We want a small round robot that vacuums and mops hard floors in flats, for people buying their first one. It has to run under sofas and beds, so no more than 340 mm across the body and 85 mm high, and under 3 kg so anyone can carry it upstairs. It should move at 0.25 m/s or better, get over a 15 mm door sill, reach at least 20 mm past its own edge into corners, and never drive down a staircase or mark the furniture. Somebody will step on it, so count on 200 N on the top.

Suction is 1.5 kPa. It holds at least 180 ml of dust and 125 ml of water, and both are emptied or filled by hand without tools. It runs at 14.4 V like our other cordless products, draws 22 W on average and cleans for 1.65 hours on a charge. It must use our existing dock, which has two spring contacts 60 mm apart and touches the robot from below, and our 19 V, 0.6 A adapter with the 5.5 x 2.1 mm barrel plug. A full charge within six hours is fine.

Plan for 100,000 a year. We have our own moulding, board assembly and final assembly. Around us are the usual suppliers for an appliance maker: machining, sheet metal, castings, sintered and headed parts, springs, rubber, extrusions, foam and textiles, painting and plating, plus catalogue motors, fans and battery packs.

## Design

Sizes are in mm. The datum is the robot's centre on the floor: y runs to the rear, z up.

**What the brief loads it with**

I take 2.5 kg, or 24.5 N. The hard cases are the 15 mm sill, a 200 N tread, a stair edge at full speed, and a full water tank behind the axle, which tries to lift the nose.

**Decisions**

1. **Wheels on the diameter, caster in front.** With the axle at y 0 and a track of 230, the round body turns on the spot without sweeping outside its own circle. The caster swivels at y −108.

2. **A plain suction mouth and two side brushes, not a driven roller.** The blower is rated at 18 W, which leaves 4 W of the 22 W for wheels, brushes and electronics. A roller motor would want about that much alone. Each brush turns at (±89, −89) and sweeps a radius of 56. Its tips pass the body by 29.5 (125.9 + 56 − 152.4). Inward they reach x 33, which overlaps the end of the 80 wide mouth by 7. The price is weaker pickup on carpet.

3. **The bin in the middle, lifted out through the top.** It stands straight over the mouth, so the dirt path is short. A drawer at the rear would fit inside 340, but it would put the dust's weight behind the axle, where the tank already is. The blower sits behind the bin at y 88 and the battery ahead at y −64.5.

4. **A weight over the caster.** With a full tank the centre of mass is only about 6 ahead of the axle, an estimate still to be tested. The sintered steel block weighs about 0.11 kg and gives roughly 4 of those 6 (0.11 × 104 / 2.6).

5. **Wheels on sprung arms.** Fixed wheels would hang clear when the belly rides on a sill. Each arm is 50 long and drops 26°, or 22 (50 × sin 26°). The spring pulls about 9.8 N on a 31.7 lever, giving 6.2 N at the tyre (9.8 × 31.7 / 50). That is less than the wheel's share of the weight, so on flat floor the arm rests on its upper stop and the body does not bob. At full drop the arm presses a switch that stops the motors when the robot is lifted.

6. **Three gear stages, 61:1.** The 5,600 rpm motor would turn the 65 wheel at 92 rpm. Under 0.12 N·m of load and with 73% efficiency, it still gives about 77 rpm, or 0.26 m/s.
   - Grip limits the push: about 10 N on each tyre at a friction of 0.6 needs 0.2 N·m, within the planned peak of 0.5; a stalled motor could give 0.76 (0.017 × 61 × 0.73).
   - At that stall the last mesh carries 43 N (0.76 / 0.0176), roughly 35 MPa at the pinion's teeth.
   - Acetal runs on nylon and the first pinion is brass, so no gear runs on its own material.
   - The axle turns in sintered bronze bushes, 3 and 5 in bore.

7. **Getting onto the sill.** The bumper's lowest guards are drawn at z 15.1 and settle to 14.9; their undersides slope up toward the tip, to ride onto the edge. Two skids beside the caster then meet the edge and lift the nose by 9.5, and the 20 mm roller climbs the remaining 5.5. Pushing about 4 N of nose load up the 43° skids takes some 7 N with friction; the tyres can give about 12 N together.

8. **Seeing and touching.** Seven infrared pairs look through the front window and slow the robot before contact. The bumper floats, with 4 of travel and a little yaw; two sprung levers swing flags out of light beams. Three sensors watch the floor. The front one sees an edge 30 before the trailing caster roller reaches it, so stopping from 0.3 m/s takes 1.5 m/s² (0.3² / 0.06).

9. **A path for the foot.** Ribs under the deck end 0.1 above the wheel housings. A tread passes through them to the arm's stop and into the wheel. At the stop, 200 N on 2 × 8 is 12.5 MPa, which ABS bears. The weak link is the axle: the wheel overhangs its outer bush by 12.5, which gives about 300 MPa at the clip groove (200 × 12.5 / 14.3 × 11 / 6.3), above the 240 or so at which annealed 303 stainless yields, so it is turned from cold-drawn bar with a yield of at least 400.

10. **Air path.** The mouth narrows to a 42 × 12 throat, which rises as a chimney inside the bin under a silicone flap, so dust stays in when the fan stops. Then come a screen, an 84 × 42 pleated filter, the duct, the blower, a foam pad and nine slots. Foam gaskets seal each joint that opens.

11. **The tank slides in from the rear.** Its wings run in rails with 0.4 of play each side, and two pinched arms with hooks hold it. Felt wicks wet the cloth, so there is no pump to power. A 30° ramp leads cloth and tank over a sill.

12. **Battery and charging.** 22 W for 1.65 h is 36.3 Wh. Four 2,600 mAh cells hold 37.4 Wh. Two plates, 60 apart, meet the dock; each has a flat face of 15 × 12 to forgive poor parking. A step-down charger takes 19 V from them or from the jack.

**How the pieces are made**

- Body, covers, bin, tank, gears and gear cases: injection moulded, as 100,000 a year pays for the tools. Main walls are 1.8 to 3, with about 1° of draft, 0.6° on ribs, and 3 to 3.5° where the mould halves shut on each other. The chassis is flame-retardant PC-ABS, because it carries the pack and board, and so are the battery door, bottom cover, top shell, panel, lid and bumper, which enclose them; most others are ABS.
- The snap hooks of the sensor carrier and of the bin's lid are formed through windows above them, which saves slides.
- Tyres and brush arms: TPE moulded over their hubs.
- Axles and pinions: turned, the axles from cold-drawn bar, the pinions then hobbed. Caster stem: headed. Nose weight: pressed and sintered. Charging plates: stamped. Springs: coiled.
- Gaskets, wicks, flap and cloth: die-cut. Mouth lip: sawn from extruded silicone.
- Bought: motors, blower, pack, filter, bushes, switches, connectors, magnets and screws.

Large mouldings vary in size, so only the two middle towers locate the top shell, one by a round seat and one by a slot. The other four only bear.

**Leads**

Each module has its own plug on the main board. Leads to the wheel motors and the bumper hang in loops because those parts move. Slotted ribs carry the rear leads past the bin.

**Assembly**

1. Build the wheel modules, side drives, bumper, bin, tank and top as units.
2. Into the chassis: jack, charging plates, buffers, floor sensors, caster, nose weight.
3. From above: wheel modules, housings, side drives, springs, duct, blower, levers, main board.
4. Bumper from the front, then its retaining strip from below.
5. Bin, top shell, bottom cover, battery and door, brushes, tank.

In service the battery needs two screws and a brush one. The caster pulls out for cleaning. A wheel module comes out only upward, after the tank, brushes, battery door, bottom cover, top shell, main board and its own housing; I accept that for a simple well.

**Check against the brief**

| Target | Verdict |
|---|---|
| 340 across, 85 high | met: 303 and 76.1 |
| Under 3 kg | met by estimate: 2.5 kg |
| 0.25 m/s | met: 0.26 at 12 V under load, about 0.32 at the pack's nominal 14.4 V, which the controller must hold to the 0.3 that the stopping sums assume |
| 15 mm sill | to be tested; the settled guards hang 0.1 below its top and must ride up, and square to the edge a smooth drive wheel would need a friction of 1.56 (tan 57.4°) against 0.6, so the tread blocks, 1.5 high, must hook over it or be made deeper |
| 20 past the edge | met: 29.5 |
| Stairs | to be tested; 30 to stop in, but 20 just after backing up, while the caster still points forward, so it must set off slowly until that has swung round; no sensor looks down behind, so it may only back over floor it has just crossed |
| Furniture | to be tested; 2.2 of travel after the trip cannot stop 0.3 m/s, so the infrared must slow it first |
| 200 N tread | to be tested; stop at 12.5 MPa, the axle's clip groove at about 300 against the 400 at which its cold-drawn bar yields; a tread on the lid's middle or the nose must still be worked out |
| 1.5 kPa | blower rated at just that, so leaks and the filter leave less; it must be stronger, unless the buyer means the blower's own figure; to be tested at the mouth |
| 180 ml dust | missed as drawn: about 200 brim-full, but only about 100 lies below the flap at z 47, and the rest would bury it. Before release the shell's middle towers, which stand against the bin's well, must move behind the wheels so that the bin can grow wider; it must also grow taller within the 8.9 still free (85 − 76.1), with flap and filter raised until 180 lies below the flap; a fill to 180 in use is then to be tested |
| 125 ml water | met: about 155 |
| No tools to empty or fill | met: the bin lifts out, the tank unclips, its plug pulls out |
| 14.4 V | met: four cells of 3.6 V |
| 22 W average | missed at the planned loads: blower 18, wheels 3.4 (2 × 12 × 0.9 × 2.7 / 17) and brushes 1.3 make 22.7 before the electronics, so the blower must run slower for part of the time; to be tested |
| 1.65 h | not shown: 1.70 h with a new pack (37.4 / 22), if the average comes down to 22 W; an aged one will miss it, so the pack needs cells above 2,600 mAh, and the charge time a new sum |
| Dock and adapter | spacing and plug met: plates 60 apart, 5.5 x 2.1 jack; open until the buyer gives the height and setback of the dock's contacts, as the plates lie 10.5 above the floor at y −99 |
| Six-hour charge | met: 2.6 / 0.6 = 4.3 h, about five with the taper |

Other weak spots: fire containment needs a test, as a pack fire could hurt someone. Plain ABS would burn on once lit, so the battery door and outer covers share the chassis's flame-retardant PC-ABS. It is dearer and adds about 0.08 kg (553 cm³ × 0.15 g), which the 2.5 kg covers: the pieces come to about 2.37, before leads and board components. The model still lacks the larger bin, with its moved towers and raised flap and filter. Their places and the lid's height have to be worked out, and so does a new way for the leads, which now run in the 17 between the bin's well and the wheel wells. A full tank left on keeps wetting the cloth while the robot is parked; the wicks need a shut-off valve, which isn't in the model yet.

design.py (build123d, millimetres) builds the pieces and their assembly, and ends with product, the parts list, where each made piece names the folder of its shop programs. Part 1 of 4:

FILE: design.py
"""Round robot vacuum and mop, 300 x 76. It drives toward -y; its left side is +x."""

import math

from build123d import *


# Mouldings and screws
WALL, MEDIUM, THIN = 3, 2.4, 1.8  # body, containers and small mouldings
DRAFT = 1
RIB_DRAFT = 0.6
SHUT = 3.5  # the lean of edges at which the halves of a mould shut on each other
BIG_BOSS, BIG_PILOT, BIG_CLEAR = 6, 2.3, 3.2  # for 2.9 thread-forming screws
SMALL_BOSS, SMALL_PILOT, SMALL_CLEAR = 4.6, 1.75, 2.4  # for 2.2 thread-forming screws
BIG_LOOSE, SMALL_LOOSE = 3.6, 2.8  # coarse holes, for screws that lie far apart in two mouldings
SIDES = (1, -1)  # left, right

# Skin: radius and height, from the shoulder over the crest to the lip
TOP = 76
SHOULDER, FLANK, BROW = (149.8, 60), (148.7, 69), (146.4, 75)
CREST, EAVE, LIP = (145.1, TOP), (143.8, 75.7), (141.5, 73.6)
BUMPER_FOOT, SHELL_FOOT = 16.3, 18.5
TANK_NOTCH = (49, 54, 21.5)  # the rear wall's foot rises between these y to this height
GAP = 2.3  # each side of the centre line, between bumper and rear wall
SHELL_PARTING, SHELL_FACET = 149.2, 22  # the parting line starts at this x and leans across the rear wall's end, which turns back outside it
BUMPER_PARTING = [(149.1, BUMPER_FOOT - 1), (148.8, 27), (147, 60), (146.2, 68.6), (144.7, 72)]  # x and z across the bumper's end, which is chamfered inside it
DISC_R, DISC_FLAT, DISC_FOOT = 137, 127, 71.3
WINDOW_Z, WINDOW_H, WINDOW_ANGLE, WINDOW_T = 49.3, 20.6, 79, 1.8
WINDOW_BEVEL, SEAT_BEVEL = 5, 10
WINDOW_GATE, GATE_RELIEF = 7, 0.4  # the seat is eased by this much over the vestige of the window's gate
RUB_Z0, RUB_Z1, RUB_R, RUB_ANGLE = 27, 35, 152.4, 83
CONTROL_Y, CONTROL_L, CONTROL_W = -101.5, 33, 16
JACK_ANGLE, JACK_Z = -109.5, 32
JACK_PANEL = [(-146.3, 23.6), (-145.7, 72.5)]  # the inside of the wall behind it
NOTCH_Y, NOTCH_D = 134, 26  # finger notch in the lid
DISH_Y, DISH_Z = (109, 138), 61.5  # the dish in the deck under it
VENT_ANGLE, VENT_COUNT, VENT_PITCH = 148, 9, 5  # exhaust slots

# Chassis and bottom cover
BELLY_Z, PLATE_Z = 11, 20  # undersides of the cover and of the chassis plate
FLOOR, LEDGE = BELLY_Z + WALL, PLATE_Z + WALL
BELLY_R, RAMP_R, BELLY_Y = 114, 128, 42
SKID_X, SKID_Z = 19.6, 5.5  # beside the caster: they lift the nose onto a step
FRONT_R, REAR_R, SPLIT_Y = 141, 146, 8
FRONT_WALL_Z, REAR_WALL_Z, RIB, RIB_Z = 40.7, 58, 1.6, 35
ROOT = 1.3  # fillet between the plate and its walls
COVER_SCREWS, COVER_SEAT = [(70, 24), (70, -26), (72, -78), (50, -92)], 13
LOOM_X, LOOM_RIBS = 77, (-16, 16)  # slotted ribs that carry the leads past the bin
TOWERS, TOWER_Z = [(52, -78), (69, 0), (88, 86)], 55  # screws of the top shell
TOWER_FIT, TOWER_FREE = BIG_BOSS + 0.3, BIG_BOSS + 1.4  # seats of the shell's bosses: those that locate it, and those that only bear
DECK_Z, DECK_TOP = 68.5, 71

# Bumper, its levers and sensors
BUMP, YAW, BUMPER_INSIDE = 4, 0.85, 147.9  # travel; degrees when one side takes all of it; the radius that the levers bear on
STRIP_Z, STRIP_R, STRIP_LUGS, LUG_R = 17.7, 133, (17, 74), 145.3
STRIP_PEGS, PEG_R, PEG_D = (30, 80), 135.3, 4
BUFFER_ANGLES, BUFFER, BUFFER_T, BUFFER_Z = (31.5, 68), 10, 4.5, 29.5  # rubber stops on the chassis wall, met after 3 of the 4 mm
DROP_ANGLES, GUARD = (-61, 0, 61), 8.5  # bearings of the drop sensors, and the arc of each one's guard
GUARD_RAMP = 0.6  # a guard's underside rises toward its tip, so that it rides onto a step
DROP_R, DROP_Z = 132.6, 31
LENS_X, LENS_D, LENS_R, LENS_RIM = 4.7, 5, 3.2, (6.4, 1.2)  # each lens stands inside its lamp's axis, so that the beams cross on the floor
LENS_FLAT = 2.7  # on the rim, for the gate's vestige
EYE_ANGLES, EYE_R = (-78, -52, -26, 0, 26, 52, 78), 137  # obstacle sensors
CARRIER_SCREWS, CARRIER_R, CARRIER_RIM, CARRIER_Z = (14, 65), 144, 146.3, 58
RECEIVER_ANGLE, RECEIVER_R = 8, 141
EYE_CATCH, CARRIER_GATE = 3.6, (4, 137)  # width of each board's catch at its barb; bearing and radius of the gate's pad
BAFFLE_R, BAFFLE_Z = 147.8, (42, 57)
REST_ANGLE, REST_W, REST_R = 79, 8, 143  # the chassis wall is thicker where the outer baffles ride on it
MULLION, WINDOW_BACK = 39, [(146.9, 60), (147.2, 38)]  # bearing of the mullions; the wall's inside behind the window
SENSOR_L, SENSOR_W, SENSOR_T, LAMP_X = 20, 10, 1, 6.2  # infrared board
SENSOR_PLUG = (5.8, -2.6)  # the end of its plug
LEVER_AT, LEVER_Z, LEVER_NOSE, LEVER_FLAG = (24, -126), 31.1, 23, 22  # pivot, underside, bearing of the nose, flag arm
FLAG_EDGES = (-3.5, 1.3)  # the flag leaves the beam after 1.8 of the 4 mm
LEVER_SPRING_X, LEVER_SPRING_Y, LEVER_SPRING_L = 38, -127, 14

# Wheel modules; in the gear case u runs from the pivot to the axle, v up and w outward
WHEEL_D, WHEEL_W, TRACK = 65, 16, 230
AXLE_Z = WHEEL_D / 2
ARM, ARM_X, SWING = 50, 85, 26  # pivot to axle, motor face, degrees for 22 mm of drop
STAGES = [(0.5, 12, 48), (0.6, 12, 50), (0.8, 12, 44)]  # module, pinion, wheel: 61 to 1
SHIFT, BACKLASH = 0.35, 0.08  # in modules
PINION_W, SHAFT_D, SHAFT_FLAT, PINION_PLAY = 5, 2, 0.7, 0.02  # the flat drives the pinion, retaining compound keeps it on
PIN_SEAT, PIN_REST = 1.97, 2.05  # a 2 mm pin is pressed into one half of a case and rests in the other
GEAR_GATE = (3.7, 0)  # on the hubs of the first gear and the brush gear, outside their thrust faces
ARM_ARCH = 20  # the last stage rises from the axle at this angle
CASE_W, COVER_W, COLLAR_D, STUB_D = 16.5, 18.5, 29, 7
CASE_SCREWS = [(-8, -8), (27, -14.8), (68.7, 10.8), (19, 23.3)]
HORN_U, HORN_V, HORN_R = 7, 31.8, 3.6  # the spring's eye at full drop
MOTOR_D, MOTOR_L, MOTOR_PITCH = 24.4, 30.8, 17  # 370 can with M3 holes, 300 can with M2 holes, 17 apart
AXLE_D, AXLE_FLAT, JOURNAL_D, AXLE_PLAY, AXLE_TAP = 5, 1.6, 3, 0.03, 5  # runs in bushes of 5 and 3; two flats; M2 in its end
AXLE_START, AXLE_STEP, GEAR_SEAT, WHEEL_SEAT, AXLE_END = 1.6, 5.4, 12.6, 21.4, 31
GROOVE_AT, GROOVE_W, GROOVE_D = 13.95, 0.75, 4  # for a DIN 6799 clip
WHEEL_MID = TRACK / 2 - ARM_X
RIM_D, TREAD_D, TREAD_BLOCKS = 55, 62, 20
WELL = [(84.4, -65.4), (106, -65.4), (106, -38.6), (125.5, -38.6), (125.5, 35), (84.4, 35)]
HOUSING_SCREWS, EAR_T, ROOF_Z = [(78.5, -30), (78.5, 30), (118, -44.6)], 3.5, 58.4
HOUSING_PROPS = [(95, 0), (106.6, -52)]  # ribs of the deck over the arm's stop and pivot, which pass a tread straight to the wheel
ANCHOR, ANCHOR_Z = (ARM_X + 2, 28), 64.8  # the rear loop of the suspension spring lies round its neck, under a flanged screw
LIFT_STROKE, LIFT_PRESSED = 2, 1.4  # of the switch, which trips at 0.7
LIFT_SWITCH, LIFT_WAY = (ARM_X + 16, HORN_U + HORN_R + 7.2 - LIFT_PRESSED - ARM), -23  # the switch and the slot for its leads

# Side brushes; in the gear case u runs from the brush to the motor
BRUSH_AT, BRUSH_R, BRUSH_SLOPE, SLEEVE_R = (89, -89), 56, 14, 28
TUFT_W, TUFT_T, TUFT_BENT = 5.2, 1.8, 3  # the floor bends the bristles' tips up by 3
BRUSH_PHASE = {1: -48, -1: 227}
BRUSH_STAGE, BRUSH_HEADING = (0.5, 10, 56), 205  # two such stages: 31 to 1
BRUSH_EARS, BRUSH_TIE = [(-20.5, 0), (43, 12.8), (43, -12.8)], (41.8, 0)
BRUSH_ROOF, BRUSH_MOTOR_L, SQUARE = 35.2, 12.3, 5

# Caster, battery, charging plates
CASTER_Y, TRAIL, ROLLER_D, ROLLER_W, CUP_Z = -108, 5, 20, 14, 28
DOME_Z = 17  # the rim of the fork's dome passes over a step
STEM_D, STEM_GROOVE, COLLET_Z = 4, (42, 43.8), 34.5  # the stem snaps into four fingers, and pulls out for cleaning
BAY_Y, BAY_L, BAY_W, BAY_Z, DOOR_X, DOOR_SEAT = -64.5, 84, 39, 51.5, 50, 15.6
PACK_X, PACK_L = -7, 68  # the rest of the bay takes the plug and the loop of its leads
PACK_SOCKET, PACK_PLUG = (35.5, BAY_Y), 16.5  # JST VH, 3.96 pitch: it hangs from the main board into the bay
CONTACT_AT, CONTACT_L, CONTACT_W, CONTACT_T, CONTACT_TABS, CONTACT_FOLD = (30, -99), 15, 14, 0.5, (3, 6), 2
BLADE_W, BLADE_H, TERMINAL_L = 2.8, 10, 12  # for a DIN 46247 push-on terminal, 2.8 x 0.5
WEIGHT, WEIGHT_TOP, WEIGHT_POSTS = (-16.6, 16.6, -118.5, -88), 50.5, (8, -95.5)  # keeps the caster down when the tank is full

# Air path
MOUTH_Y, MOUTH_L, MOUTH_W, MOUTH_TOP, MOUTH_SCREW = -18, 80, 18, 20.9, 48
THROAT_L, THROAT_W, LIP_Y, LIP_L = 42, 12, -3.5, 88
BIN_X, BIN_Y0, BIN_Y1, BIN_Z0, BIN_Z1, CHIMNEY_Z = 57, -31.5, 36, LEDGE, 68, 47
BIN_WELL, BIN_WELL_Z, LINTEL_X, LINTEL_Z = (-62, 62, -33, 38.7), 57, 45, 63
FOAM, SQUEEZED = 2, 1.45  # the gaskets of filter and bin lid
BIN_LID_Z, GRIP_Y, LATCH_Z = BIN_Z1 + SQUEEZED, -3, 57
GRIP_DISH, GRIP_BAR, GRIP_DEPTH = (18, 20), 6, 11  # a finger each side of a bar
FILTER_L, FILTER_H, FILTER_T, SCREEN_T, PORT_X, PORT_Z = 84, 42, 10, 1.5, 38, 32
FLAP_PEGS, FLAP_ROOT, FLAP_T, STUD_D = [(x, MOUTH_Y + 10) for x in (-14, 0, 14)], MOUTH_Y + 7, 0.5, 2.4
MESH_T, FILTER_TAB = 0.2, (24, 10, 1.5)
MAGNET_AT = (0, -23.4)
FAN_Y, FAN_Z, FAN_H, FAN_INLET, DUCT_Z = 88, 38, 20, 28, 35.9
FAN_EARS, DUCT_SCREWS = [(-45, 74), (45, 74), (-24, 128)], (47.4, 49)
OUTLET_X, OUTLET_Y0, OUTLET_Y1 = 40, 103, 127
MUFFLER_R, MUFFLER_L, MUFFLER_T = 134, 50, 5  # the exhaust foam, behind a plenum

# Mopping tank
TANK_Y, TANK_X, TANK_R, TANK_Z0, TANK_Z1, TANK_WALL = 46, 104, 135, 2, 17.3, 2
NOSE_Y, NOSE_ANGLE = 66, 30  # the foot and slope of the ramp that lifts the tank over a sill
RAIL_X, RAIL_Y0, RAIL_Y1, RAIL_FLARE = 108.2, 47, 63, 2
WING_PLAY = 0.4  # beside each wing in its rail
CATCH_ROOT, CATCH_Y, CATCH_END, CATCH_T, CATCH_BITE = 71, 88, 101, 2.2, 1  # two arms that are pinched to free their square hooks
WELD_AT, WELD_W, WELD_H, DIRECTOR = 1, 1.1, 0.25, (0.8, 0.5)  # the groove in the lid, and the energy director whose tip melts into it
FILLER_AT, FILLER_D, FILLER_TAB, WICKS = (-78, 76), 11, 21, (35, 76)
TAPES, TAPE, STRIP_TAPE, TAPE_T, CLOTH_T = [(-62, 100), (0, 118), (62, 100)], (30, 16), (190, 16), 1.2, 2  # hook and loop, mated
CLOTH_X, CLOTH_FLAP, CLOTH_BEND = 102, 20, 4  # the cloth turns up the ramp

# Lid and panel
SEAM_Y, HINGE_Y, HINGE_Z, HINGE_X, LID_OPEN = -60, -68, 70.5, 74.5, 95
NECK_R, NECK_T, NECK_HALF, HINGE_PIN = 9.8, 5.2, 7, 4  # gooseneck: inside radius, thickness, half its width, and its pins
LID_MAGNETS = (32, 121)  # keep the lid, and with it the bin, down
PANEL_SCREWS, PANEL_FOOT = [(HINGE_X - 17, HINGE_Y), (HINGE_X + 17, HINGE_Y), (32, -120)], 66.6
KEY_SCREW_X, KEY_PITCH, KEY_TRAVEL, KEY_SOCKET = 16, 18, 0.3, (21, 12)
KEY_FLANGE = TOP - WALL - 0.3  # clear of the panel, so that no key is held pressed

# Main board: sockets as (reference, kind, x, y, the way that the plug points); only plugs that may be exchanged are alike
BOARD_X, BOARD_Y0, BOARD_Y1, BOARD_T, BOARD_CORNER = 62, -113, -37, 1.6, 8
BOARD_SCREWS, BOARD_RIM = [(19, -90.5), (44, -41)], 1  # the board stands this far beyond its sockets
SOCKET_KINDS = {"Two-way socket": ("PH", 2), "Three-way socket": ("PH", 3), "Four-way socket": ("PH", 4), "Five-way socket": ("PH", 5), "Six-way socket": ("PH", 6),
                "Twelve-way socket": ("PH", 12), "Charge socket": ("XH", 2), "Switch socket": ("ZH", 2)}
SERIES = {"PH": (2, 3, 5.5, 2), "XH": (2.5, 2.5, 6.1, 3), "ZH": (1.5, 2.25, 3.7, 1)}  # JST, side entry: pitch, margin beside the end contacts, height, amps
SOCKETS = [("J2", "Five-way socket", BOARD_X - 5, -65.7, 0), ("J3", "Five-way socket", 5 - BOARD_X, -65.7, 180),
           ("J4", "Four-way socket", BOARD_X, -43.6, 0), ("J13", "Charge socket", -BOARD_X, -43.6, 180),
           ("J14", "Switch socket", BOARD_X, -54.2, 0), ("J15", "Switch socket", -BOARD_X, -54.2, 180),
           ("J5", "Three-way socket", BOARD_X, -88.5, 0), ("J6", "Three-way socket", -BOARD_X, -88.5, 180),
           ("J7", "Two-way socket", BOARD_X, -99.5, 0), ("J8", "Two-way socket", -BOARD_X, -99.5, 180),
           ("J9", "Twelve-way socket", 0, BOARD_Y0, -90), ("J10", "Three-way socket", -32.5, BOARD_Y0, -90),
           ("J11", "Charge socket", -44, BOARD_Y0, -90), ("J12", "Six-way socket", 43, BOARD_Y0, -90)]
PLUG_OUT, PLUG_Z = 3, 2.8


def polar(r, bearing):
    """The point at this radius, so many degrees from the nose toward the left."""
    return r * math.sin(math.radians(bearing)), -r * math.cos(math.radians(bearing))


def toward(point, length, angle):
    return point[0] + length * math.cos(math.radians(angle)), point[1] + length * math.sin(math.radians(angle))


def heading(a, b):
    return math.degrees(math.atan2(b[1] - a[1], b[0] - a[0]))


def both(*points):
    return [(side * x, y) for x, y in points for side in SIDES]


def lean(height, angle=DRAFT):
    return height * math.tan(math.radians(angle))


def skin_r(z):
    return SHOULDER[0] + lean(SHOULDER[1] - z)


def centres(stage):
    return stage[0] * (stage[1] + stage[2]) / 2


def wheel_r(stage):
    return stage[0] * (stage[2] / 2 + 1 - SHIFT)


def meshed(turn, wheel, pinion, stage):
    """The turn of a pinion whose tooth lies in a gap of its wheel."""
    way = heading(pinion, wheel)
    return way + (180 - stage[2] * (turn - way - 180)) / stage[1]


PIVOT, AXLE = (0, 0), (ARM, 0)
PIN_B = toward(AXLE, centres(STAGES[2]), 180 - ARM_ARCH)
REACH_B = math.hypot(*PIN_B)
PIN_A = toward(PIVOT, centres(STAGES[0]), heading(PIVOT, PIN_B) + math.degrees(math.acos((centres(STAGES[0]) ** 2 + REACH_B**2 - centres(STAGES[1]) ** 2) / (2 * centres(STAGES[0]) * REACH_B))))
MOTOR_SCREWS = [toward(PIVOT, MOTOR_PITCH / 2, heading(PIVOT, PIN_A) + 90 * side) for side in SIDES]
HORN_EYE = toward(PIVOT, math.hypot(HORN_U, HORN_V), heading(PIVOT, (HORN_U, HORN_V)) + SWING)
ARM_TOP = wheel_r(STAGES[2]) + 2.6
BRUSH_PIN, BRUSH_MOTOR = (centres(BRUSH_STAGE), 0), (2 * centres(BRUSH_STAGE), 0)
BRUSH_POSTS = [toward(toward(BRUSH_AT, u, BRUSH_HEADING), v, BRUSH_HEADING + 90) for u, v in BRUSH_EARS]
BOARD_TOP = TOWER_Z + BOARD_T
PACK_PINS = [(PACK_SOCKET[0] + 0.55, PACK_SOCKET[1] + 3.96 * k) for k in (-1, 0, 1)]
CLOTH_KNEE = NOSE_Y + lean(CLOTH_BEND, NOSE_ANGLE / 2)  # where the cloth leaves the floor


# Outlines

def rect(x0, x1, y0, y1, r=0):
    with BuildSketch() as outline:
        with Locations(((x0 + x1) / 2, (y0 + y1) / 2)):
            RectangleRounded(abs(x1 - x0), abs(y1 - y0), r) if r else Rectangle(abs(x1 - x0), abs(y1 - y0))
    return outline.sketch


def oblong(length, width, r=0, x=0, y=0):
    return rect(x - length / 2, x + length / 2, y - width / 2, y + width / 2, r)


def discs(points, d):
    with BuildSketch() as outline:
        with Locations(*points):
            Circle(d / 2)
    return outline.sketch


def poly(points, r=0):
    turning = sum(a[0] * b[1] - a[1] * b[0] for a, b in zip(points, [*points[1:], points[0]]))
    with BuildSketch() as outline:
        Polygon(*(points if turning > 0 else points[::-1]), align=None)
        if r:
            fillet(outline.vertices(), r)
    return outline.sketch


def belt(*circles):
    """The outline stretched round circles (centre, radius), listed anticlockwise."""
    pairs = list(zip(circles, [*circles[1:], circles[0]]))
    normals = [heading(a, b) - math.degrees(math.acos((ra - rb) / math.dist(a, b))) for (a, ra), (b, rb) in pairs]
    with BuildSketch() as outline:
        with BuildLine():
            for ((a, ra), (b, rb)), before, after in zip(pairs, [normals[-1], *normals], normals):
                CenterArc(a, ra, before, (after - before) % 360)
                Line(toward(a, ra, after), toward(b, rb, after))
        make_face()
    return outline.sketch


def paired(outline):
    return [outline, outline.mirror(Plane.YZ)]


def teeth(module, count, shift):
    """Involute spur teeth, 20 degrees, with a tooth on +x."""
    pressure = math.radians(20)
    base, tip, root = module * count / 2 * math.cos(pressure), module * (count / 2 + 1 + shift), module * (count / 2 - 1.25 + shift)
    involute = lambda angle: math.tan(angle) - angle
    half = lambda r: math.degrees((math.pi / 2 + 2 * shift * math.tan(pressure) - BACKLASH) / count + involute(pressure) - involute(math.acos(min(base / r, 1))))
    start = max(base, root)
    with BuildSketch() as outline:
        with BuildLine(mode=Mode.PRIVATE) as tooth:
            for side in SIDES:
                ThreePointArc(*[toward((0, 0), r, side * half(r)) for r in (start, (start + tip) / 2, tip)])
                if start > root:
                    Line(toward((0, 0), root, side * half(start)), toward((0, 0), start, side * half(start)))
            Line(toward((0, 0), tip, half(tip)), toward((0, 0), tip, -half(tip)))
            Line(toward((0, 0), root, half(start)), toward((0, 0), root, 360 / count - half(start)))
        make_face([edge.rotate(Axis.Z, 360 * k / count) for k in range(count) for edge in tooth.edges()])
    return outline.sketch


# Features

def drafted(outline, z0, z1, angle=DRAFT):
    """Solids that have this outline at z0 and narrow toward z1."""
    solids = []
    for face in [f for part in (outline if isinstance(outline, list) else [outline]) for f in part.faces()]:
        solid = Solid.extrude(face.moved(Location((0, 0, z0))), Vector(0, 0, z1 - z0))
        if angle:
            solid = solid.draft([f for f in solid.faces() if abs(f.normal_at().Z) < 0.5], Plane((0, 0, z0), z_dir=(0, 0, z1 - z0)), angle)
        solids.append(solid)
    return solids


def rounded(outline, z0, z1, angle, r):
    """The same, with their edges at z1 rounded."""
    return [solid.fillet(r, solid.edges().filter_by_position(Axis.Z, z1 - 0.01, z1 + 0.01)) for solid in drafted(outline, z0, z1, angle)]


def roots(part, z):
    """The edges at which walls stand on the faces at this height."""
    walls = [face for face in part.faces() if abs(face.normal_at().Z) < 0.5]
    floors = part.faces().filter_by(Axis.Z).filter_by_position(Axis.Z, z - 0.01, z + 0.01)
    return [edge for floor in floors for wall in walls if (wall.center().Z - z) * floor.normal_at().Z > 0 for edge in set(wall.edges()) & set(floor.edges())]


def footed(walls, z, r, way=1):
    """Walls from this height up (way 1) or down (-1), each with a fillet round its root."""
    floor = drafted(oblong(400, 400), z, z - 10 * way, 0)[0]
    stood = [wall + floor for wall in walls]
    return [solid.fillet(r, roots(solid, z)) - floor for solid in stood]


def pad(outline, z0, z1, angle=0):
    add(drafted(outline, z0, z1, angle))


def pocket(outline, z0, z1, angle=0):
    add(drafted(outline, z0, z1, angle), mode=Mode.SUBTRACT)


def boss(points, d, root, tip, angle=RIB_DRAFT):
    """Round posts, d across at their tip."""
    pad(discs(points, d), tip, root, -angle)


def hole(points, d, mouth, end, angle=0):
    """Round holes, d across at their end."""
    pocket(discs(points, d), end, mouth, -angle)


def lead_in(points, d, mouth, way, size=0.4):
    """A chamfer at the mouth of holes that run along way (1 up, -1 down)."""
    pocket(discs(points, d + 2 * size), mouth, mouth + way * size, 45)


def bush_seat(point, d, mouth, end):
    """A bore whose six crush ribs grip a sintered bush of this diameter."""
    hole([point], d + 0.1, mouth, end, RIB_DRAFT)
    with Locations(point), PolarLocations(0, 6):
        pad(rect(d / 2 - 0.07, d / 2 + 0.5, -0.35, 0.35), end, mouth)
    lead_in([point], d - 0.2, mouth, math.copysign(1, end - mouth))


def ring(profile, sweep=360, middle=0):
    """A profile of radius and height, swept about z symmetrically to this bearing."""
    face = Plane.XZ * (poly(profile) if isinstance(profile, list) else profile).face()
    return Solid.revolve(face, sweep, Axis.Z).rotate(Axis.Z, middle - 90 - sweep / 2)


def across(profile, x0, x1):
    """A profile of y and z, drawn along x."""
    face = Plane.YZ.offset(x0) * (poly(profile) if isinstance(profile, list) else profile).face()
    return Solid.extrude(face, Vector(x1 - x0, 0, 0))


def fin(profile, x, thickness):
    """A rib with a profile of y and z, which thins downward."""
    ys, zs = zip(*profile)
    return across(profile, x - thickness, x + thickness) & drafted(rect(x - thickness / 2, x + thickness / 2, min(ys) - 1, max(ys) + 1), max(zs), min(zs) - 1, RIB_DRAFT)[0]


def radial(bearing, r, z):
    """A plane whose z points outward at this bearing and whose y points up."""
    return Plane((*polar(r, bearing), z), x_dir=(*polar(1, bearing + 90), 0), z_dir=(*polar(1, bearing), 0))


def mirrored(part):
    with BuildPart() as other:
        add(mirror(part, Plane.YZ, mode=Mode.PRIVATE))
    return other.part


# Chassis and bottom cover

def belly(inset):
    """The bowl under the chassis plate, or with an inset the room in it."""
    z0, z1, less = BELLY_Z + inset, PLATE_Z + inset, inset / 4
    bowl = ring([(0, z0), (BELLY_R - less, z0), (RAMP_R - less, z1 - 1), (RAMP_R - less, z1), (0, z1)])
    return bowl & across([(-RAMP_R - 1, z0), (BELLY_Y - inset - lean(z1 - z0, SHUT if inset else 1.5), z0), (BELLY_Y - inset, z1), (-RAMP_R - 1, z1)], -RAMP_R - 1, RAMP_R + 1)


def wheel_well(more=0):
    ways = [(-1, -1), (1, -1), (1, -1), (1, -1), (1, 1), (-1, 1)]
    return poly([(x + i * more, y + j * more) for (x, y), (i, j) in zip(WELL, ways)], 2 + more / 2)


def wheel_wells():
    return drafted(paired(wheel_well()), AXLE_Z, BELLY_Z - 1, -DRAFT)


def bay_room():
    return rounded(oblong(BAY_L, BAY_W, 3, y=BAY_Y), BELLY_Z, BAY_Z, RIB_DRAFT, 1)


def door_outline(more=0):
    with BuildSketch() as outline:
        add(oblong(BAY_L + 4 + 2 * more, BAY_W + 4 + 2 * more, 4 + more, y=BAY_Y))
        with Locations((0, BAY_Y)):
            SlotCenterToCenter(2 * DOOR_X, 11 + 2 * more)
    return outline.sketch


def rail_windows():
    """The slots for the tank's wings: shut in front, flared down and outward behind."""
    mouth, z = RAIL_Y1 + 2 * RAIL_FLARE, TANK_Z1 - 0.3
    plan = poly([(TANK_X, RAIL_Y0), (RAIL_X, RAIL_Y0), (RAIL_X, RAIL_Y1), (RAIL_X + RAIL_FLARE + 1, mouth + 2), (TANK_X, mouth + 2)])
    above = across([(RAIL_Y0, LEDGE), (RAIL_Y0, z), (RAIL_Y1, z), (mouth, z - RAIL_FLARE), (mouth + lean(LEDGE - z + RAIL_FLARE, SHUT), LEDGE)], -REAR_R, REAR_R)
    tapers = drafted(paired(rect(TANK_X + 1, REAR_R, 0, REAR_R)), z - RAIL_FLARE - 1, LEDGE, -SHUT)
    return [slot & above & taper for slot, taper in zip(drafted(paired(plan), BELLY_Z, LEDGE, 0), tapers)]


def pivot_bores(side):
    """The split bearings of a suspension arm: half in the chassis, half in the housing."""
    seats = [(COLLAR_D + 0.4, 79.5, 87), (STUB_D + 0.3, 104, 111)]
    return [Solid.make_cylinder(d / 2, x1 - x0, Plane((side * x0, -ARM, AXLE_Z), z_dir=(side, 0, 0))) for d, x0, x1 in seats]


def plate_cup(more, x, y):
    return oblong(CONTACT_L + 2 + 2 * more, CONTACT_W + 5.6 + 2 * more, 2.6 + more, x, y)


def stem_bore():
    """The caster's socket, up to the crest of the bead that holds its stem."""
    r, z = STEM_D / 2 + 0.05, STEM_GROOVE[0]
    return Pos(0, CASTER_Y) * ring([(0, CUP_Z), (r + 0.5, CUP_Z), (r + 0.12, CUP_Z + 0.4), (r, z + 0.1), (r - 0.4, z + 0.8), (r - 0.4, z + 1.2), (0, z + 1.2)], middle=45)


def collet_slots():
    """The slots between the fingers that hold the caster's stem."""
    return drafted([oblong(1.1, 9, y=CASTER_Y), oblong(9, 1.1, y=CASTER_Y)], COLLET_Z, STEM_GROOVE[1], -3)


def fan_walls(more=0):
    """The bin well's sides, which run on round the fan."""
    x0, x1, _, y1 = BIN_WELL
    return [rect(x0 - MEDIUM - more, x0 + more, y1, 129.6), rect(x1 - more, x1 + MEDIUM + more, y1, OUTLET_Y0 - 4)]


def plenum_walls():
    with BuildSketch() as outline:
        add([rect(OUTLET_X + 1, REAR_R, OUTLET_Y0 - 5.4, OUTLET_Y0 - 3.4), rect(OUTLET_X + 1, OUTLET_X + 3, OUTLET_Y0 - 5.4, REAR_R)])
        Circle(REAR_R - 1.8, mode=Mode.INTERSECT)
        fillet(outline.vertices().sort_by_distance((OUTLET_X + 3, OUTLET_Y0 - 3.4, 0))[0], 2)
    return outline.sketch


def wall_coves():
    """Fills the upright corners in which these walls meet each other and the rear wall."""
    r, x0, x1, y = REAR_R - WALL + 0.5, BIN_WELL[0] - MEDIUM / 2, BIN_WELL[1] + MEDIUM / 2, OUTLET_Y0 - 4.4
    beside = lambda v: math.sqrt(r**2 - v**2)
    junctions = [(x0, beside(x0)), (OUTLET_X + 2, beside(OUTLET_X + 2)), (beside(y), y), (x1, y - 1)]
    with BuildSketch() as outline:
        Circle(r + 1.5)
        Circle(r, mode=Mode.SUBTRACT)
        add([*fan_walls(-0.1), plenum_walls()])
        fillet([corner for corner in outline.vertices() if any(math.dist(tuple(corner)[:2], point) < 2 for point in junctions)], 1.5)
        add(discs(junctions, 12), mode=Mode.INTERSECT)
    return outline.sketch


def rim(r, top):
    """A wall on the plate's edge, with a fillet inside its root."""
    thinner, toe, root = lean(top - LEDGE, RIB_DRAFT), r - WALL - 2 * ROOT, (r - WALL, LEDGE, 0)
    section = poly([(toe, PLATE_Z), (r, PLATE_Z), (r, LEDGE), (r - thinner, top), (r - WALL + thinner, top), root[:2], (toe, LEDGE)]).face()
    return ring(section.fillet_2d(ROOT, [section.vertices().sort_by_distance(root)[0]]))


def make_chassis():
    caster, x0, x1, y0, y1 = [(0, CASTER_Y)], *BIN_WELL
    towers, board_posts, door_screws, drops = both(*TOWERS), both(*BOARD_SCREWS), both((DOOR_X, BAY_Y)), [polar(DROP_R, a) for a in DROP_ANGLES]
    sector = lambda a, b: poly([polar(135, a), polar(135, b), polar(152, b), polar(152, a)])
    with BuildPart() as chassis:
        with BuildSketch(Plane.XY.offset(PLATE_Z)):
            Circle(REAR_R)
            add(rect(-REAR_R, REAR_R, -REAR_R, SPLIT_Y), mode=Mode.SUBTRACT)
            Circle(FRONT_R)
        extrude(amount=WALL)

        # front wall, open for the levers and the brush drives; rear wall, open for the exhaust
        add(rim(FRONT_R, FRONT_WALL_Z) & across([(-REAR_R, LEDGE), (SPLIT_Y - 3, LEDGE), (SPLIT_Y - 3.4, TOWER_Z), (-REAR_R, TOWER_Z)], -REAR_R, REAR_R))
        add(rim(REAR_R, REAR_WALL_Z) & across([(SPLIT_Y, LEDGE), (REAR_R + 1, LEDGE), (REAR_R + 1, DECK_Z), (SPLIT_Y + 0.6, DECK_Z)], -REAR_R - 1, REAR_R + 1))
        pocket([*paired(sector(13, 26)), *paired(sector(37, 56)), sector(VENT_ANGLE - 9, VENT_ANGLE + 9)], LEDGE, REAR_WALL_Z, -DRAFT)
        pocket(paired(poly([polar(137.6, 14), polar(137.6, 26), polar(146, 26), polar(146, 14)])), LEDGE, PLATE_Z - 1)
        with Locations(*[Rot(0, 0, side * STRIP_LUGS[1]) for side in SIDES]):  # room for the rear lugs as the bumper swings
            pocket(rect(-7, 7, -146, 0.8 - FRONT_R), PLATE_Z, FRONT_WALL_Z, -RIB_DRAFT)
        with Locations(*[Rot(0, 0, side * angle) for angle in BUFFER_ANGLES for side in SIDES]):  # flats for the buffers
            pad(rect(-BUFFER / 2 - 1, BUFFER / 2 + 1, -FRONT_R - 0.1, 2 - FRONT_R), PLATE_Z, BUFFER_Z + BUFFER / 2 + 1, RIB_DRAFT)
        with Locations(*[Rot(0, 0, side * REST_ANGLE) for side in SIDES]):  # rests that carry the bumper's ends through its whole swing
            pad(rect(-REST_W / 2, REST_W / 2, -REST_R, 2 - FRONT_R), PLATE_Z, FRONT_WALL_Z, RIB_DRAFT)

        # slotted wall for the charging jack
        with Locations(Rot(0, 0, JACK_ANGLE)):
            pocket(rect(-10, 10, -150, -140), LEDGE, REAR_WALL_Z, -DRAFT)
            pad(rect(-11, 11, -143.6, -141.2), LEDGE, JACK_Z + 5, RIB_DRAFT)
            pocket(rect(-4.6, 4.6, -146, -139), JACK_Z - 4.5, JACK_Z + 5, -DRAFT)

        # wheel wells, battery bay, caster cup, brush seats, and the ribs under the plate
        add(footed(drafted(paired(wheel_well(WALL)), PLATE_Z, AXLE_Z, RIB_DRAFT), LEDGE, ROOT))
        add(footed(drafted(paired(wheel_well(WALL)), PLATE_Z, FLOOR, RIB_DRAFT), PLATE_Z, ROOT, -1))
        bay = oblong(BAY_L + 2 * WALL, BAY_W + 2 * WALL, 3 + WALL, y=BAY_Y)
        add(footed(drafted(bay, PLATE_Z, BAY_Z + 2, RIB_DRAFT), LEDGE, ROOT))
        add(footed(drafted(bay, PLATE_Z, DOOR_SEAT, RIB_DRAFT), PLATE_Z, ROOT, -1))
        add(footed(drafted(discs(caster, 39), CUP_Z + WALL, LEDGE, -DRAFT), LEDGE, ROOT))
        add(footed(drafted(discs(caster, 39), FLOOR, PLATE_Z, -DRAFT), PLATE_Z, ROOT, -1))
        boss(caster, 8.6, CUP_Z, COLLET_Z)
        boss(caster, 6.8, COLLET_Z, STEM_GROOVE[1])
        add(footed(drafted(discs(both(BRUSH_AT), 31), FLOOR, PLATE_Z, -DRAFT), PLATE_Z, ROOT, -1))
        ribs = [*[oblong(2 * WELL[0][0], RIB, y=y) for y in (-35, 11)], *paired(rect(57, 57 + RIB, -35, 36)), *paired(rect(20, 20 + RIB, 11, 36)), rect(-58, 58, 34.4, 36)]
        pad(ribs, FLOOR + 0.2, PLATE_Z, -RIB_DRAFT)
        boss(both(*COVER_SCREWS), SMALL_BOSS + 0.4, PLATE_Z, COVER_SEAT + 2)
        boss(door_screws, BIG_BOSS, PLATE_Z, DOOR_SEAT)
        add(drafted(discs([(0, 0)], 2 * REAR_R), BELLY_Z, PLATE_Z, 0)[0] - belly(WALL), mode=Mode.SUBTRACT)

        # bin well, whose sides run on round the fan, with its outlet bars and guide ribs
        with BuildSketch() as well:
            add([rect(x0 - MEDIUM, x1 + MEDIUM, y0 - MEDIUM, y1 + MEDIUM, 4 + MEDIUM), rect(x0 - MEDIUM, x1 + MEDIUM, 0, y1 + MEDIUM)])
            add(fan_walls())
            fillet([well.vertices().sort_by_distance((x, y1 + MEDIUM, 0))[0] for x in (x0, x1)], 2)
        add(footed(drafted(well.sketch, BIN_WELL_Z, LEDGE, -RIB_DRAFT), LEDGE, ROOT))
        add(rounded(rect(*BIN_WELL, 4), BIN_WELL_Z, LEDGE, RIB_DRAFT, ROOT), mode=Mode.SUBTRACT)
        pocket([oblong(17, 8, 0, x, y1) for x in (-29.4, -9.8, 9.8, 29.4)], PORT_Z, BIN_WELL_Z, -RIB_DRAFT)
        guides = [*[rect(BIN_X - 0.05, x1 + 0.5, y - 0.6, y + 0.6) for y in (-18, 22)], rect(47, 48.2, BIN_Y1 - 0.05, y1 + 0.5), rect(47, 48.2, y0 - 0.5, BIN_Y0 + 0.05)]
        pad([rib for guide in guides for rib in paired(guide)], BIN_WELL_Z, LEDGE, -DRAFT)

        # the exhaust plenum, with the guides of its foam
        add(footed(drafted(plenum_walls(), DECK_Z - 0.5, LEDGE, -RIB_DRAFT), LEDGE, 1))
        pad(wall_coves(), BIN_WELL_Z, LEDGE, -RIB_DRAFT)
        pocket(rect(OUTLET_X, OUTLET_X + 4, OUTLET_Y0 + 1, OUTLET_Y1 - 1), FAN_Z + 1, DECK_Z, -RIB_DRAFT)
        with Locations(Rot(0, 0, VENT_ANGLE)):
            x, y = MUFFLER_L / 2 + 0.3, 0.3 - MUFFLER_R
            guide = [(x - 3, y + 1.6), (x + 1.6, y + 1.6), (x + 1.6, -142), (x - 3, -142), (x - 3, y - MUFFLER_T - 0.6), (x, y - MUFFLER_T - 0.6), (x, y), (x - 3, y)]
            pad(paired(poly(guide)), DECK_Z - 0.5, LEDGE, -RIB_DRAFT)

        # ribs on the plate, and the slotted ribs that carry the leads
        pad([*paired(rect(x1 + 1, TANK_X - 1, 54, 54 + RIB)), *paired(rect(x1 + 1, 84.5, 85.2, 85.2 + RIB)), *paired(rect(91.5, 116, 85.2, 85.2 + RIB)), *paired(rect(87.2, 87.2 + RIB, 55, 82.5))], RIB_Z, LEDGE, -RIB_DRAFT)
        add(footed(drafted([rib for y in LOOM_RIBS for rib in paired(rect(x1 + 2, LOOM_X + 4, y - RIB / 2, y + RIB / 2))], BIN_WELL_Z, LEDGE, -RIB_DRAFT), LEDGE, 0.8))
        tie = RIB / 2 + lean(BIN_WELL_Z - AXLE_Z, RIB_DRAFT)  # their feet run on into the wheel wells' walls
        pad([rib for y in LOOM_RIBS for rib in paired(rect(LOOM_X, WELL[0][0] - 1, y - tie, y + tie))], AXLE_Z, LEDGE, -RIB_DRAFT)
        pocket([oblong(2.8, 6, 0, x, y) for x, y in both(*[(LOOM_X, y) for y in LOOM_RIBS])], BIN_WELL_Z - 8.5, BIN_WELL_Z, -DRAFT)

        # seats of the lever springs
        seat_y = LEVER_SPRING_Y + LEVER_SPRING_L
        pad(paired(rect(LEVER_SPRING_X - 4.6, LEVER_SPRING_X + 4.6, seat_y - 3.5, seat_y + 2)), LEVER_Z + 5.5, LEDGE, -RIB_DRAFT)
        pocket(paired(rect(LEVER_SPRING_X - 2.8, LEVER_SPRING_X + 2.8, seat_y - 6, seat_y + 0.05)), LEVER_Z + 5.5, LEDGE, RIB_DRAFT)

        # towers, posts and screw bosses
        boss(towers, 10, LEDGE, TOWER_Z)
        boss(board_posts, 6, LEDGE, TOWER_Z)
        x, y = BOARD_SCREWS[0]
        pad(paired(rect(x - 2.9, x + 2.9, y, BAY_Y - BAY_W / 2 - 2)), BAY_Z + 2, LEDGE, -RIB_DRAFT)
        pad(paired(oblong(RIB, 4.6, 0, BOARD_SCREWS[1][0], y0 - 4.1)), TOWER_Z - 3, LEDGE, -RIB_DRAFT)
        pad(paired(belt((BOARD_SCREWS[1], 2.4), (toward(BOARD_SCREWS[1], 4.5, -125), 2.4))), BAY_Z + 2, LEDGE, -RIB_DRAFT)  # ties the rear posts to the bay
        boss(both(*HOUSING_SCREWS), 7, LEDGE, AXLE_Z)
        boss(both(*BRUSH_POSTS), BIG_BOSS, LEDGE, BRUSH_ROOF)
        boss(door_screws, BIG_BOSS, LEDGE, LEDGE + 3)
        boss(both(LEVER_AT), 8.2, LEDGE, LEVER_Z - 0.1)
        boss(both(LEVER_AT), 5.3, LEVER_Z - 0.1, LEVER_Z + 6.1)
        boss(both(WEIGHT_POSTS), 5.4, CUP_Z + WALL, WEIGHT_TOP - 0.2)
        boss(both(DUCT_SCREWS), BIG_BOSS, LEDGE, DUCT_Z - MEDIUM)
        boss(FAN_EARS, 8, LEDGE, FAN_Z - 1.8)
        boss(FAN_EARS, 4.9, FAN_Z - 1.8, FAN_Z + 3.3)

        # rails of the tank, and the lugs that its hooks catch behind
        pad(paired(rect(TANK_X + 1, RAIL_X + RAIL_FLARE + 1.6, RAIL_Y0 - 2, RAIL_Y1 + 2 * RAIL_FLARE)), PLATE_Z, TANK_Z1 - RAIL_FLARE - 1.6, DRAFT)
        add(rail_windows(), mode=Mode.SUBTRACT)
        y = CATCH_Y + 0.1
        pad(paired(poly([(RAIL_X, y), (RAIL_X + 3.4, y), (RAIL_X + 3.4, y + 5), (RAIL_X + RAIL_FLARE, y + 5), (RAIL_X, y + 1.6)])), PLATE_Z, TANK_Z1 - 3, RIB_DRAFT)

        # openings from below
        add([*wheel_wells(), *bay_room(), *[bore for side in SIDES for bore in pivot_bores(side)]], mode=Mode.SUBTRACT)
        pocket(paired(rect(49, 80, -ARM - 8.5, -ARM + 8.5)), PLATE_Z, LEDGE)  # under the wheel motors
        pocket(oblong(10.4, 14, 1, *PACK_SOCKET), BAY_Z - 1, BAY_Z + 2)
        x = PACK_X + PACK_L / 2 + 0.5  # two ribs keep the pack at the far end of its bay
        pad([rect(x, x + RIB, BAY_Y + side * (BAY_W / 2 - 3.5), BAY_Y + side * (BAY_W / 2 + 1)) for side in SIDES], PLATE_Z, BAY_Z, -RIB_DRAFT)
        add(rounded(discs(caster, 34.4), BELLY_Z, CUP_Z, DRAFT, ROOT), mode=Mode.SUBTRACT)
        add(stem_bore(), mode=Mode.SUBTRACT)
        lead_in(caster, STEM_D - 0.7, STEM_GROOVE[1], -1, 0.6)
        add(collet_slots(), mode=Mode.SUBTRACT)
        hole(both(BRUSH_AT), 26, BELLY_Z, PLATE_Z, DRAFT)
        hole(both(BRUSH_AT), 16, PLATE_Z, LEDGE)
        pocket(oblong(THROAT_L + 16, MOUTH_W + 4, 5, y=MOUTH_Y), PLATE_Z, LEDGE)
        hole(both(toward(BRUSH_AT, BRUSH_TIE[0], BRUSH_HEADING)), 5, PLATE_Z, LEDGE)  # for the head of the brush cover's screw
        for angle, aside in zip(STRIP_PEGS, (0.5, 3.4)):  # the front slots guide the bumper, the rear ones let it swing toward one lever
            pocket([rect(x - (PEG_D + aside) / 2, x + (PEG_D + aside) / 2, y - PEG_D / 2, y + PEG_D / 2 + BUMP + 0.8, 2) for x, y in both(polar(PEG_R, angle))], PLATE_Z, FRONT_WALL_Z, -RIB_DRAFT)

        # each drop sensor has a dark chamber for its emitter and one for its receiver, shut below by a lens
        with Locations(*[Rot(0, 0, angle) * Pos(0, -DROP_R) for angle in DROP_ANGLES]):
            chambers = lambda more: paired(belt(((LENS_X, 0), LENS_D / 2 + 0.1 + more), ((LAMP_X, 0), LENS_D / 2 + 0.2 + more)))
            pad([*chambers(1.2), oblong(2 * LENS_X, SMALL_BOSS + 1)], LEDGE, DROP_Z, RIB_DRAFT)
            pocket(chambers(0), LEDGE, DROP_Z, -RIB_DRAFT)
            hole(both((LENS_X, 0)), LENS_D + 0.1, PLATE_Z, LEDGE)
            hole(both((LENS_X, 0)), LENS_RIM[0] + 0.1, PLATE_Z, PLATE_Z + LENS_RIM[1] + 0.3)

        # cups that carry the charging plates down through the bottom cover
        pad([plate_cup(0, x, y) for x, y in both(CONTACT_AT)], BELLY_Z, PLATE_Z, -DRAFT)
        pocket([plate_cup(-THIN, x, y) for x, y in both(CONTACT_AT)], FLOOR, LEDGE, -DRAFT)
        pocket([oblong(2 * CONTACT_TABS[1] + 0.4, 1, 0, x, y + side * (CONTACT_W - CONTACT_T) / 2) for x, y in both(CONTACT_AT) for side in SIDES], BELLY_Z, FLOOR)

        # cores and screw holes
        hole(towers, 6.2, PLATE_Z, TOWER_Z - 3, RIB_DRAFT)
        hole(towers, BIG_LOOSE, TOWER_Z - 3, TOWER_Z)
        seat, slot = both(TOWERS[1])  # the middle towers locate the shell, by a round seat on the left and a slot on the right
        hole([seat], TOWER_FIT, TOWER_Z, TOWER_Z - 1)
        with BuildSketch(Plane.XY.offset(TOWER_Z)), Locations(slot):
            SlotOverall(TOWER_FREE, TOWER_FIT)
        extrude(amount=-1, mode=Mode.SUBTRACT)
        hole(both(*TOWERS[::2]), TOWER_FREE, TOWER_Z, TOWER_Z - 1)
        hole(board_posts, 3, PLATE_Z, TOWER_Z - 8, RIB_DRAFT)
        hole(board_posts, SMALL_PILOT, TOWER_Z, TOWER_Z - 6.5)
        hole(both(*HOUSING_SCREWS), BIG_PILOT, AXLE_Z, AXLE_Z - 8.4)
        hole(both(*BRUSH_POSTS), BIG_PILOT, BRUSH_ROOF, BRUSH_ROOF - 8.6)
        hole(both(*COVER_SCREWS), SMALL_PILOT, COVER_SEAT + 2, PLATE_Z + 0.5)
        hole(door_screws, BIG_PILOT, DOOR_SEAT, LEDGE + 1)
        hole(both(LEVER_AT), SMALL_PILOT, LEVER_Z + 6.1, LEVER_Z - 2.7, 0.5)
        hole(both(LEVER_AT), 4.4, PLATE_Z, LEVER_Z - 4.2, DRAFT)
        hole(drops, SMALL_PILOT, DROP_Z, DROP_Z - 6.5)
        hole(both(WEIGHT_POSTS), SMALL_PILOT, WEIGHT_TOP - 0.2, WEIGHT_TOP - 11, 0.5)
        hole(both(DUCT_SCREWS), BIG_PILOT, DUCT_Z - MEDIUM, DUCT_Z - 10.5)
        hole(FAN_EARS, SMALL_PILOT, FAN_Z + 3.3, FAN_Z - 5.5, 0.5)
        hole(FAN_EARS, 4, PLATE_Z, FAN_Z - 7, DRAFT)
    return chassis.part

def make_bottom_cover():
    screws, mouth_screws = both(*COVER_SCREWS), both((MOUTH_SCREW, MOUTH_Y))
    with BuildPart() as cover:
        add(belly(0))
        add(belly(WALL), mode=Mode.SUBTRACT)
        add([*wheel_wells(), *drafted(paired(rect(WELL[1][0] - 5, RAMP_R + 2, WELL[2][1], BELLY_Y + 1)), PLATE_Z, BELLY_Z, -DRAFT)], mode=Mode.SUBTRACT)
        skid = [(-125.3, PLATE_Z - 1), (CASTER_Y - 3, SKID_Z), (CASTER_Y + 4, SKID_Z), (CASTER_Y + 18, BELLY_Z + 1), (-112, BELLY_Z + 1.5)]
        add([fin(skid, side * SKID_X, MEDIUM) for side in SIDES])
        hole([(0, CASTER_Y)], 34.4, BELLY_Z, PLATE_Z, DRAFT)
        hole(both(BRUSH_AT), 26.2, BELLY_Z, PLATE_Z, DRAFT)

        # frame of the battery door
        pad(door_outline(MEDIUM), FLOOR, DOOR_SEAT - 0.6)
        add(bay_room(), mode=Mode.SUBTRACT)
        pocket(door_outline(0.2), BELLY_Z, BELLY_Z + 2)
        pocket(oblong(8, 1.4, 0, y=BAY_Y + BAY_W / 2 + 2), BELLY_Z, BELLY_Z + 2)  # clears the vestige of the door's gate
        hole(both((DOOR_X, BAY_Y)), 9.8, BELLY_Z, DOOR_SEAT)

        # seat of the mouth, windows for the charging plates, screw cups
        pocket(oblong(MOUTH_L + 4.4, MOUTH_W + 4.2, 5, y=MOUTH_Y), BELLY_Z, FLOOR)
        pocket(oblong(MOUTH_L + 6, MOUTH_W + 5.8, 5.8, y=MOUTH_Y), BELLY_Z, BELLY_Z + 1, 45)
        boss(mouth_screws, BIG_BOSS, FLOOR, PLATE_Z)
        hole(mouth_screws, BIG_PILOT, BELLY_Z, PLATE_Z)
        pocket([plate_cup(0.3, x, y) for x, y in both(CONTACT_AT)], BELLY_Z, DOOR_SEAT)
        boss(screws, 8, FLOOR, COVER_SEAT + 2)
        hole(screws, 5, BELLY_Z, COVER_SEAT)
        hole(screws, SMALL_LOOSE, COVER_SEAT, COVER_SEAT + 2)
    return cover.part


# Top shell, bumper and their skin

def skin(inside, foot):
    """The wall's section: up the outside from its foot, over the crest, and down through the points inside."""
    with BuildSketch() as section:
        with BuildLine():
            Polyline(*foot, SHOULDER)
            ThreePointArc(SHOULDER, FLANK, BROW)
            ThreePointArc(BROW, CREST, EAVE)
            Polyline(EAVE, LIP, *inside, foot[0])
        make_face()
    return section.sketch


def end_bevels(y, length, depth, foot):
    """Cutters that bevel the wall's outside from y toward the gap."""
    with BuildSketch() as outside:
        with BuildLine():
            Polyline(*foot, SHOULDER)
            ThreePointArc(SHOULDER, FLANK, BROW)
            Polyline(BROW, (BROW[0] - 0.9, TOP + 1), (RUB_R + 4, TOP + 1), (RUB_R + 4, foot[0][1]), foot[0])
        make_face()
    cutter = Solid.extrude(Pos(0, y) * (Plane.XZ * outside.sketch.face()), Vector(-depth, length, 0) * 1.4)
    return [cutter, cutter.mirror(Plane.YZ)]


def shell_edge():
    """The rear wall's end and foot, as y and z."""
    return [(GAP, DECK_TOP - 1), (GAP + 0.6, SHELL_FOOT), (TANK_NOTCH[0], SHELL_FOOT), (TANK_NOTCH[1], TANK_NOTCH[2]), (200, TANK_NOTCH[2])]


def shell_parting(z):
    """The x at which the parting line crosses the rear wall's end."""
    return SHELL_PARTING - lean(z - SHELL_FOOT, SHUT)


def shell_facets():
    """Cutters that turn the end back outside that line."""
    head, foot = [Vector(shell_parting(z), y, z) for y, z in shell_edge()[:2]]
    corner, way = (foot.X, foot.Y), head - foot
    facet = poly([toward(corner, -1, SHELL_FACET), toward(corner, 8, SHELL_FACET), toward(corner, 8, -SHELL_FACET)])
    cutter = Solid.extrude(Pos(Vector(0, 0, SHELL_FOOT) - way * 0.1) * facet.face(), way * 1.3)
    return [cutter, cutter.mirror(Plane.YZ)]


def vent_plane():
    """The exhaust slots run square to the jack's axis, as the two slides that form them do."""
    return Plane(Pos(*polar(skin_r(WINDOW_Z), VENT_ANGLE), WINDOW_Z) * Location(radial(JACK_ANGLE - 90, 0, 0)))


def make_top_shell():
    x0, x1, y0, y1 = BIN_WELL
    towers, cups = both(*TOWERS), both(*PANEL_SCREWS)
    with BuildPart() as shell:
        inside = [(141.4, DECK_TOP), (139, DECK_TOP), (139, DECK_Z), (143.6, DECK_Z), (143.9, 72.4), (144.6, 73.2), (145.3, 72), (146, 68.6), (146.6, 64), (SHOULDER[0] - WALL, SHOULDER[1]), (skin_r(SHELL_FOOT) - WALL, SHELL_FOOT)]
        section = skin(inside, [(skin_r(SHELL_FOOT), SHELL_FOOT)]).face()
        for corner, r in ((inside[0], 1), (inside[5], 0.65)):  # the rim's root on the deck, and the groove under its crest
            section = section.fillet_2d(r, [section.vertices().sort_by_distance((*corner, 0))[0]])
        add(ring(section))

        # return walls that close the gap behind the bumper's ends
        webs = poly([(142, 0), (149, 0), (149, GAP + 6.2), (145.6, GAP + 2.8), (142, GAP + 2.8)])
        add([web & ring([(140, SHELL_FOOT), (148.9, SHELL_FOOT), (148.2, 62), (146.4, 73.3), (140, 73.3)]) for web in drafted(paired(webs), 73.3, SHELL_FOOT, RIB_DRAFT)])
        corner = [(GAP, 73.2), (GAP + 0.8, 75), (GAP + 2.6, TOP + 0.2)]
        add(across([(-200, 0), (200, 0), *shell_edge()[::-1], *corner, (-200, TOP + 0.2)], -200, 200), mode=Mode.SUBTRACT)
        add(end_bevels(GAP + 4.4, -4.4, 1.3, [(skin_r(BUMPER_FOOT), BUMPER_FOOT)]), mode=Mode.SUBTRACT)
        add(shell_facets(), mode=Mode.SUBTRACT)
        with BuildSketch(Plane.XY.offset(DECK_Z)):
            Circle(FRONT_R)
        extrude(amount=DECK_TOP - DECK_Z)
        pad(paired(rect(140.8, 143.3, 0.3 - GAP, GAP + 2.8)), DECK_Z, SHELL_FOOT, RIB_DRAFT)  # tongues, which pass the bumper's ends as the shell goes on
        pad(paired(rect(139, 143.3, 0.3 - GAP, GAP + 2.8)), DECK_Z, DECK_TOP)
        pocket([oblong(9, 12, 2, x, y + 1) for x, y in both(*[polar(CARRIER_R, a) for a in CARRIER_SCREWS])], DECK_Z, DECK_TOP)

        # collar of the bin well, stiffening ribs, screw bosses
        pad(rect(x0 - MEDIUM, x1 + MEDIUM, y0 - MEDIUM, y1 + MEDIUM, 4 + MEDIUM), BIN_WELL_Z, DECK_Z, -RIB_DRAFT)
        fillet([edge for edge in roots(shell.part, DECK_Z) if abs(edge.center().X) < 2 * x1], MEDIUM / 2)
        pocket(rect(*BIN_WELL, 4), BIN_WELL_Z, DECK_TOP, -DRAFT)
        pocket(rect(x0 - 2, x1 + 2, y0 - 2, y1 + 2, 6), DECK_TOP, DECK_Z, 39)  # leads the bin's gasket in
        pocket(oblong(2 * LINTEL_X + 0.4, 6, y=y1 + 1), LINTEL_Z + 0.1, BIN_WELL_Z, -DRAFT)
        boss(both(LID_MAGNETS), 9, DECK_Z, DECK_Z - 1.4)
        hole(both(LID_MAGNETS), 6.1, DECK_TOP, DECK_TOP - 2.2)
        ribs = [oblong(260, RIB, y=46), oblong(244, RIB, y=66), rect(-84, 30, 112, 112 + RIB), *paired(oblong(RIB, 49, 0, 63, 70.5)), *paired(oblong(RIB, 40, 0, 108, 66)), *paired(oblong(RIB, 67.6, 0, 29.2, 79.8))]
        pad(ribs, DECK_Z, DECK_Z - 5, RIB_DRAFT)
        closer = drafted(rect(OUTLET_X + 1.1, OUTLET_X + 2.9, OUTLET_Y0 + 1.2, OUTLET_Y1 - 1.2), DECK_Z, FAN_Z + FAN_H - 1, RIB_DRAFT)  # closes the plenum over the fan's outlet
        add(footed(closer, DECK_Z, 0.7, -1))
        props = drafted([prop for place in HOUSING_PROPS for prop in paired(oblong(2, 16, 0, *place))], DECK_Z, ROOF_Z + MEDIUM + 0.1, RIB_DRAFT)
        add(footed(props, DECK_Z, 0.7, -1))
        add(footed(rounded(rect(-NOTCH_D / 2 - 3, NOTCH_D / 2 + 3, DISH_Y[0] - 2, DISH_Y[1] + 2, 10), DECK_Z, DISH_Z - THIN, 3, 1.5 * THIN), DECK_Z, 1, -1))
        add(rounded(rect(-NOTCH_D / 2 - 1, NOTCH_D / 2 + 1, *DISH_Y, 8), DECK_TOP, DISH_Z, 3, THIN / 2), mode=Mode.SUBTRACT)
        pad(paired(oblong(8, RIB, 0, *LIFT_SWITCH)), DECK_Z, SWITCH_Z + 5.85)  # keeps the lift switch on its pegs
        boss(towers, BIG_BOSS, DECK_Z, TOWER_Z - 1)
        hole(towers, BIG_PILOT - 0.1, TOWER_Z - 1, DECK_Z, RIB_DRAFT)

        # cups for the panel's screws, opening for the keys, cradles and slots of the lid's hinges
        boss(cups, SMALL_BOSS + 4, DECK_Z, PANEL_FOOT - THIN)
        hole(cups, SMALL_BOSS + 0.4, DECK_TOP, PANEL_FOOT, DRAFT)
        hole(cups, SMALL_CLEAR, PANEL_FOOT, PANEL_FOOT - THIN)
        pocket(oblong(50, 40, 2, y=CONTROL_Y + 3), DECK_Z, DECK_TOP)
        pocket(paired(rect(ARM_X - 0.5, ARM_X + 4.5, -ARM - 10, -ARM + 10, 1)), DECK_Z, DECK_Z + 0.6)  # clears the horn of the arm
        pad(paired(oblong(2 * NECK_HALF + 12.8, HINGE_PIN + 5, 1, HINGE_X, HINGE_Y)), DECK_Z, DECK_Z - 2.4)
        with BuildSketch() as cradle:
            with Locations((HINGE_Y, HINGE_Z + 1)):
                SlotCenterToCenter(2, HINGE_PIN + 0.2, rotation=90)
        add([across(cradle.sketch, side * (HINGE_X - NECK_HALF - 3.7), side * (HINGE_X + NECK_HALF + 3.7)) for side in SIDES], mode=Mode.SUBTRACT)
        pocket(paired(rect(HINGE_X - NECK_HALF - 0.3, HINGE_X + NECK_HALF + 0.3, HINGE_Y - 5, HINGE_Y + NECK_R + NECK_T + 1)), DECK_Z - 3, DECK_TOP, -DRAFT)

        # charging jack: a thicker panel, a rib that holds the socket down, and the recess
        with Locations(Rot(0, 0, JACK_ANGLE)):
            add(across([*JACK_PANEL, (-146.6, JACK_PANEL[1][1]), (-149.6, JACK_PANEL[0][1])], -10, 10) & drafted(rect(-9.2, 9.2, -152, -140), TOP, LEDGE, DRAFT)[0])
            pad(rect(-1.1, 1.1, -146.8, -141.8), 73.3, JACK_Z + 6.1, RIB_DRAFT)
        with Locations(radial(JACK_ANGLE, skin_r(JACK_Z), JACK_Z)):
            hole([(0, 0)], 12.5, 1, -2.2, 25)
            hole([(0, 0)], 7, 0, -5, DRAFT)
        with Locations(vent_plane()):
            pocket([oblong(2.2, 20, 1, VENT_PITCH * (k - VENT_COUNT // 2)) for k in range(VENT_COUNT)], -11, 5, -DRAFT)
    return shell.part


def window_form(high, bevel, r0=144, r1=153):
    """The window's band with its round ends: so high at the skin, bevelled inward."""
    half = lambda r: high / 2 + lean(r - SHOULDER[0], bevel)
    band = ring([(r0, WINDOW_Z - half(r0)), (r1, WINDOW_Z - half(r1)), (r1, WINDOW_Z + half(r1)), (r0, WINDOW_Z + half(r0))], 2 * WINDOW_ANGLE)
    end = Solid.revolve(poly([(0, r0), (half(r0), r0), (half(r1), r1), (0, r1)]).face(), 180, Axis.Y)
    end = Plane((0, 0, WINDOW_Z), x_dir=(0, 0, -1), z_dir=(*polar(-1, WINDOW_ANGLE + 90), 0)) * end
    return [band, end, end.mirror(Plane.YZ)]


def under_skin(depth):
    z0, z1 = RUB_Z1 + 1, SHOULDER[1] + 2
    return ring([(0, z0), (skin_r(z0) - depth, z0), (skin_r(z1) - depth, z1), (0, z1)])


def strip_lugs():
    return both(*[polar(LUG_R, a) for a in STRIP_LUGS])


def bumper_edge(z):
    """The y of the bumper's ends, above the parting."""
    return -GAP - 0.5 * (z - RUB_Z0) / (73.2 - RUB_Z0)


def bumper_end():
    """All that lies behind the bumper's ends."""
    edge = [(-GAP - 0.15, BUMPER_FOOT - 1), *[(bumper_edge(z), z) for z in (RUB_Z0, 73.2)], (-GAP - 1.2, 75), (-GAP - 3, TOP + 0.2)]
    return across([*edge, (160, TOP + 0.2), (160, BUMPER_FOOT - 1)], -160, 160)


def between_ends():
    """The face that spans the bumper's ends, from one parting line to the other."""
    left = [(x, bumper_edge(z), z) for x, z in BUMPER_PARTING]
    return Face(Wire.make_polygon([*left, *[(-x, y, z) for x, y, z in left[::-1]]]))


def behind_bumper():
    """The room that the bumper encloses, out to the middle of its wall."""
    return ring([(0, BUMPER_FOOT), (149.2, BUMPER_FOOT), (148.4, 62), (146.6, 71), (144.5, 74), (LIP[0], 73.2), (0, 73.2)])
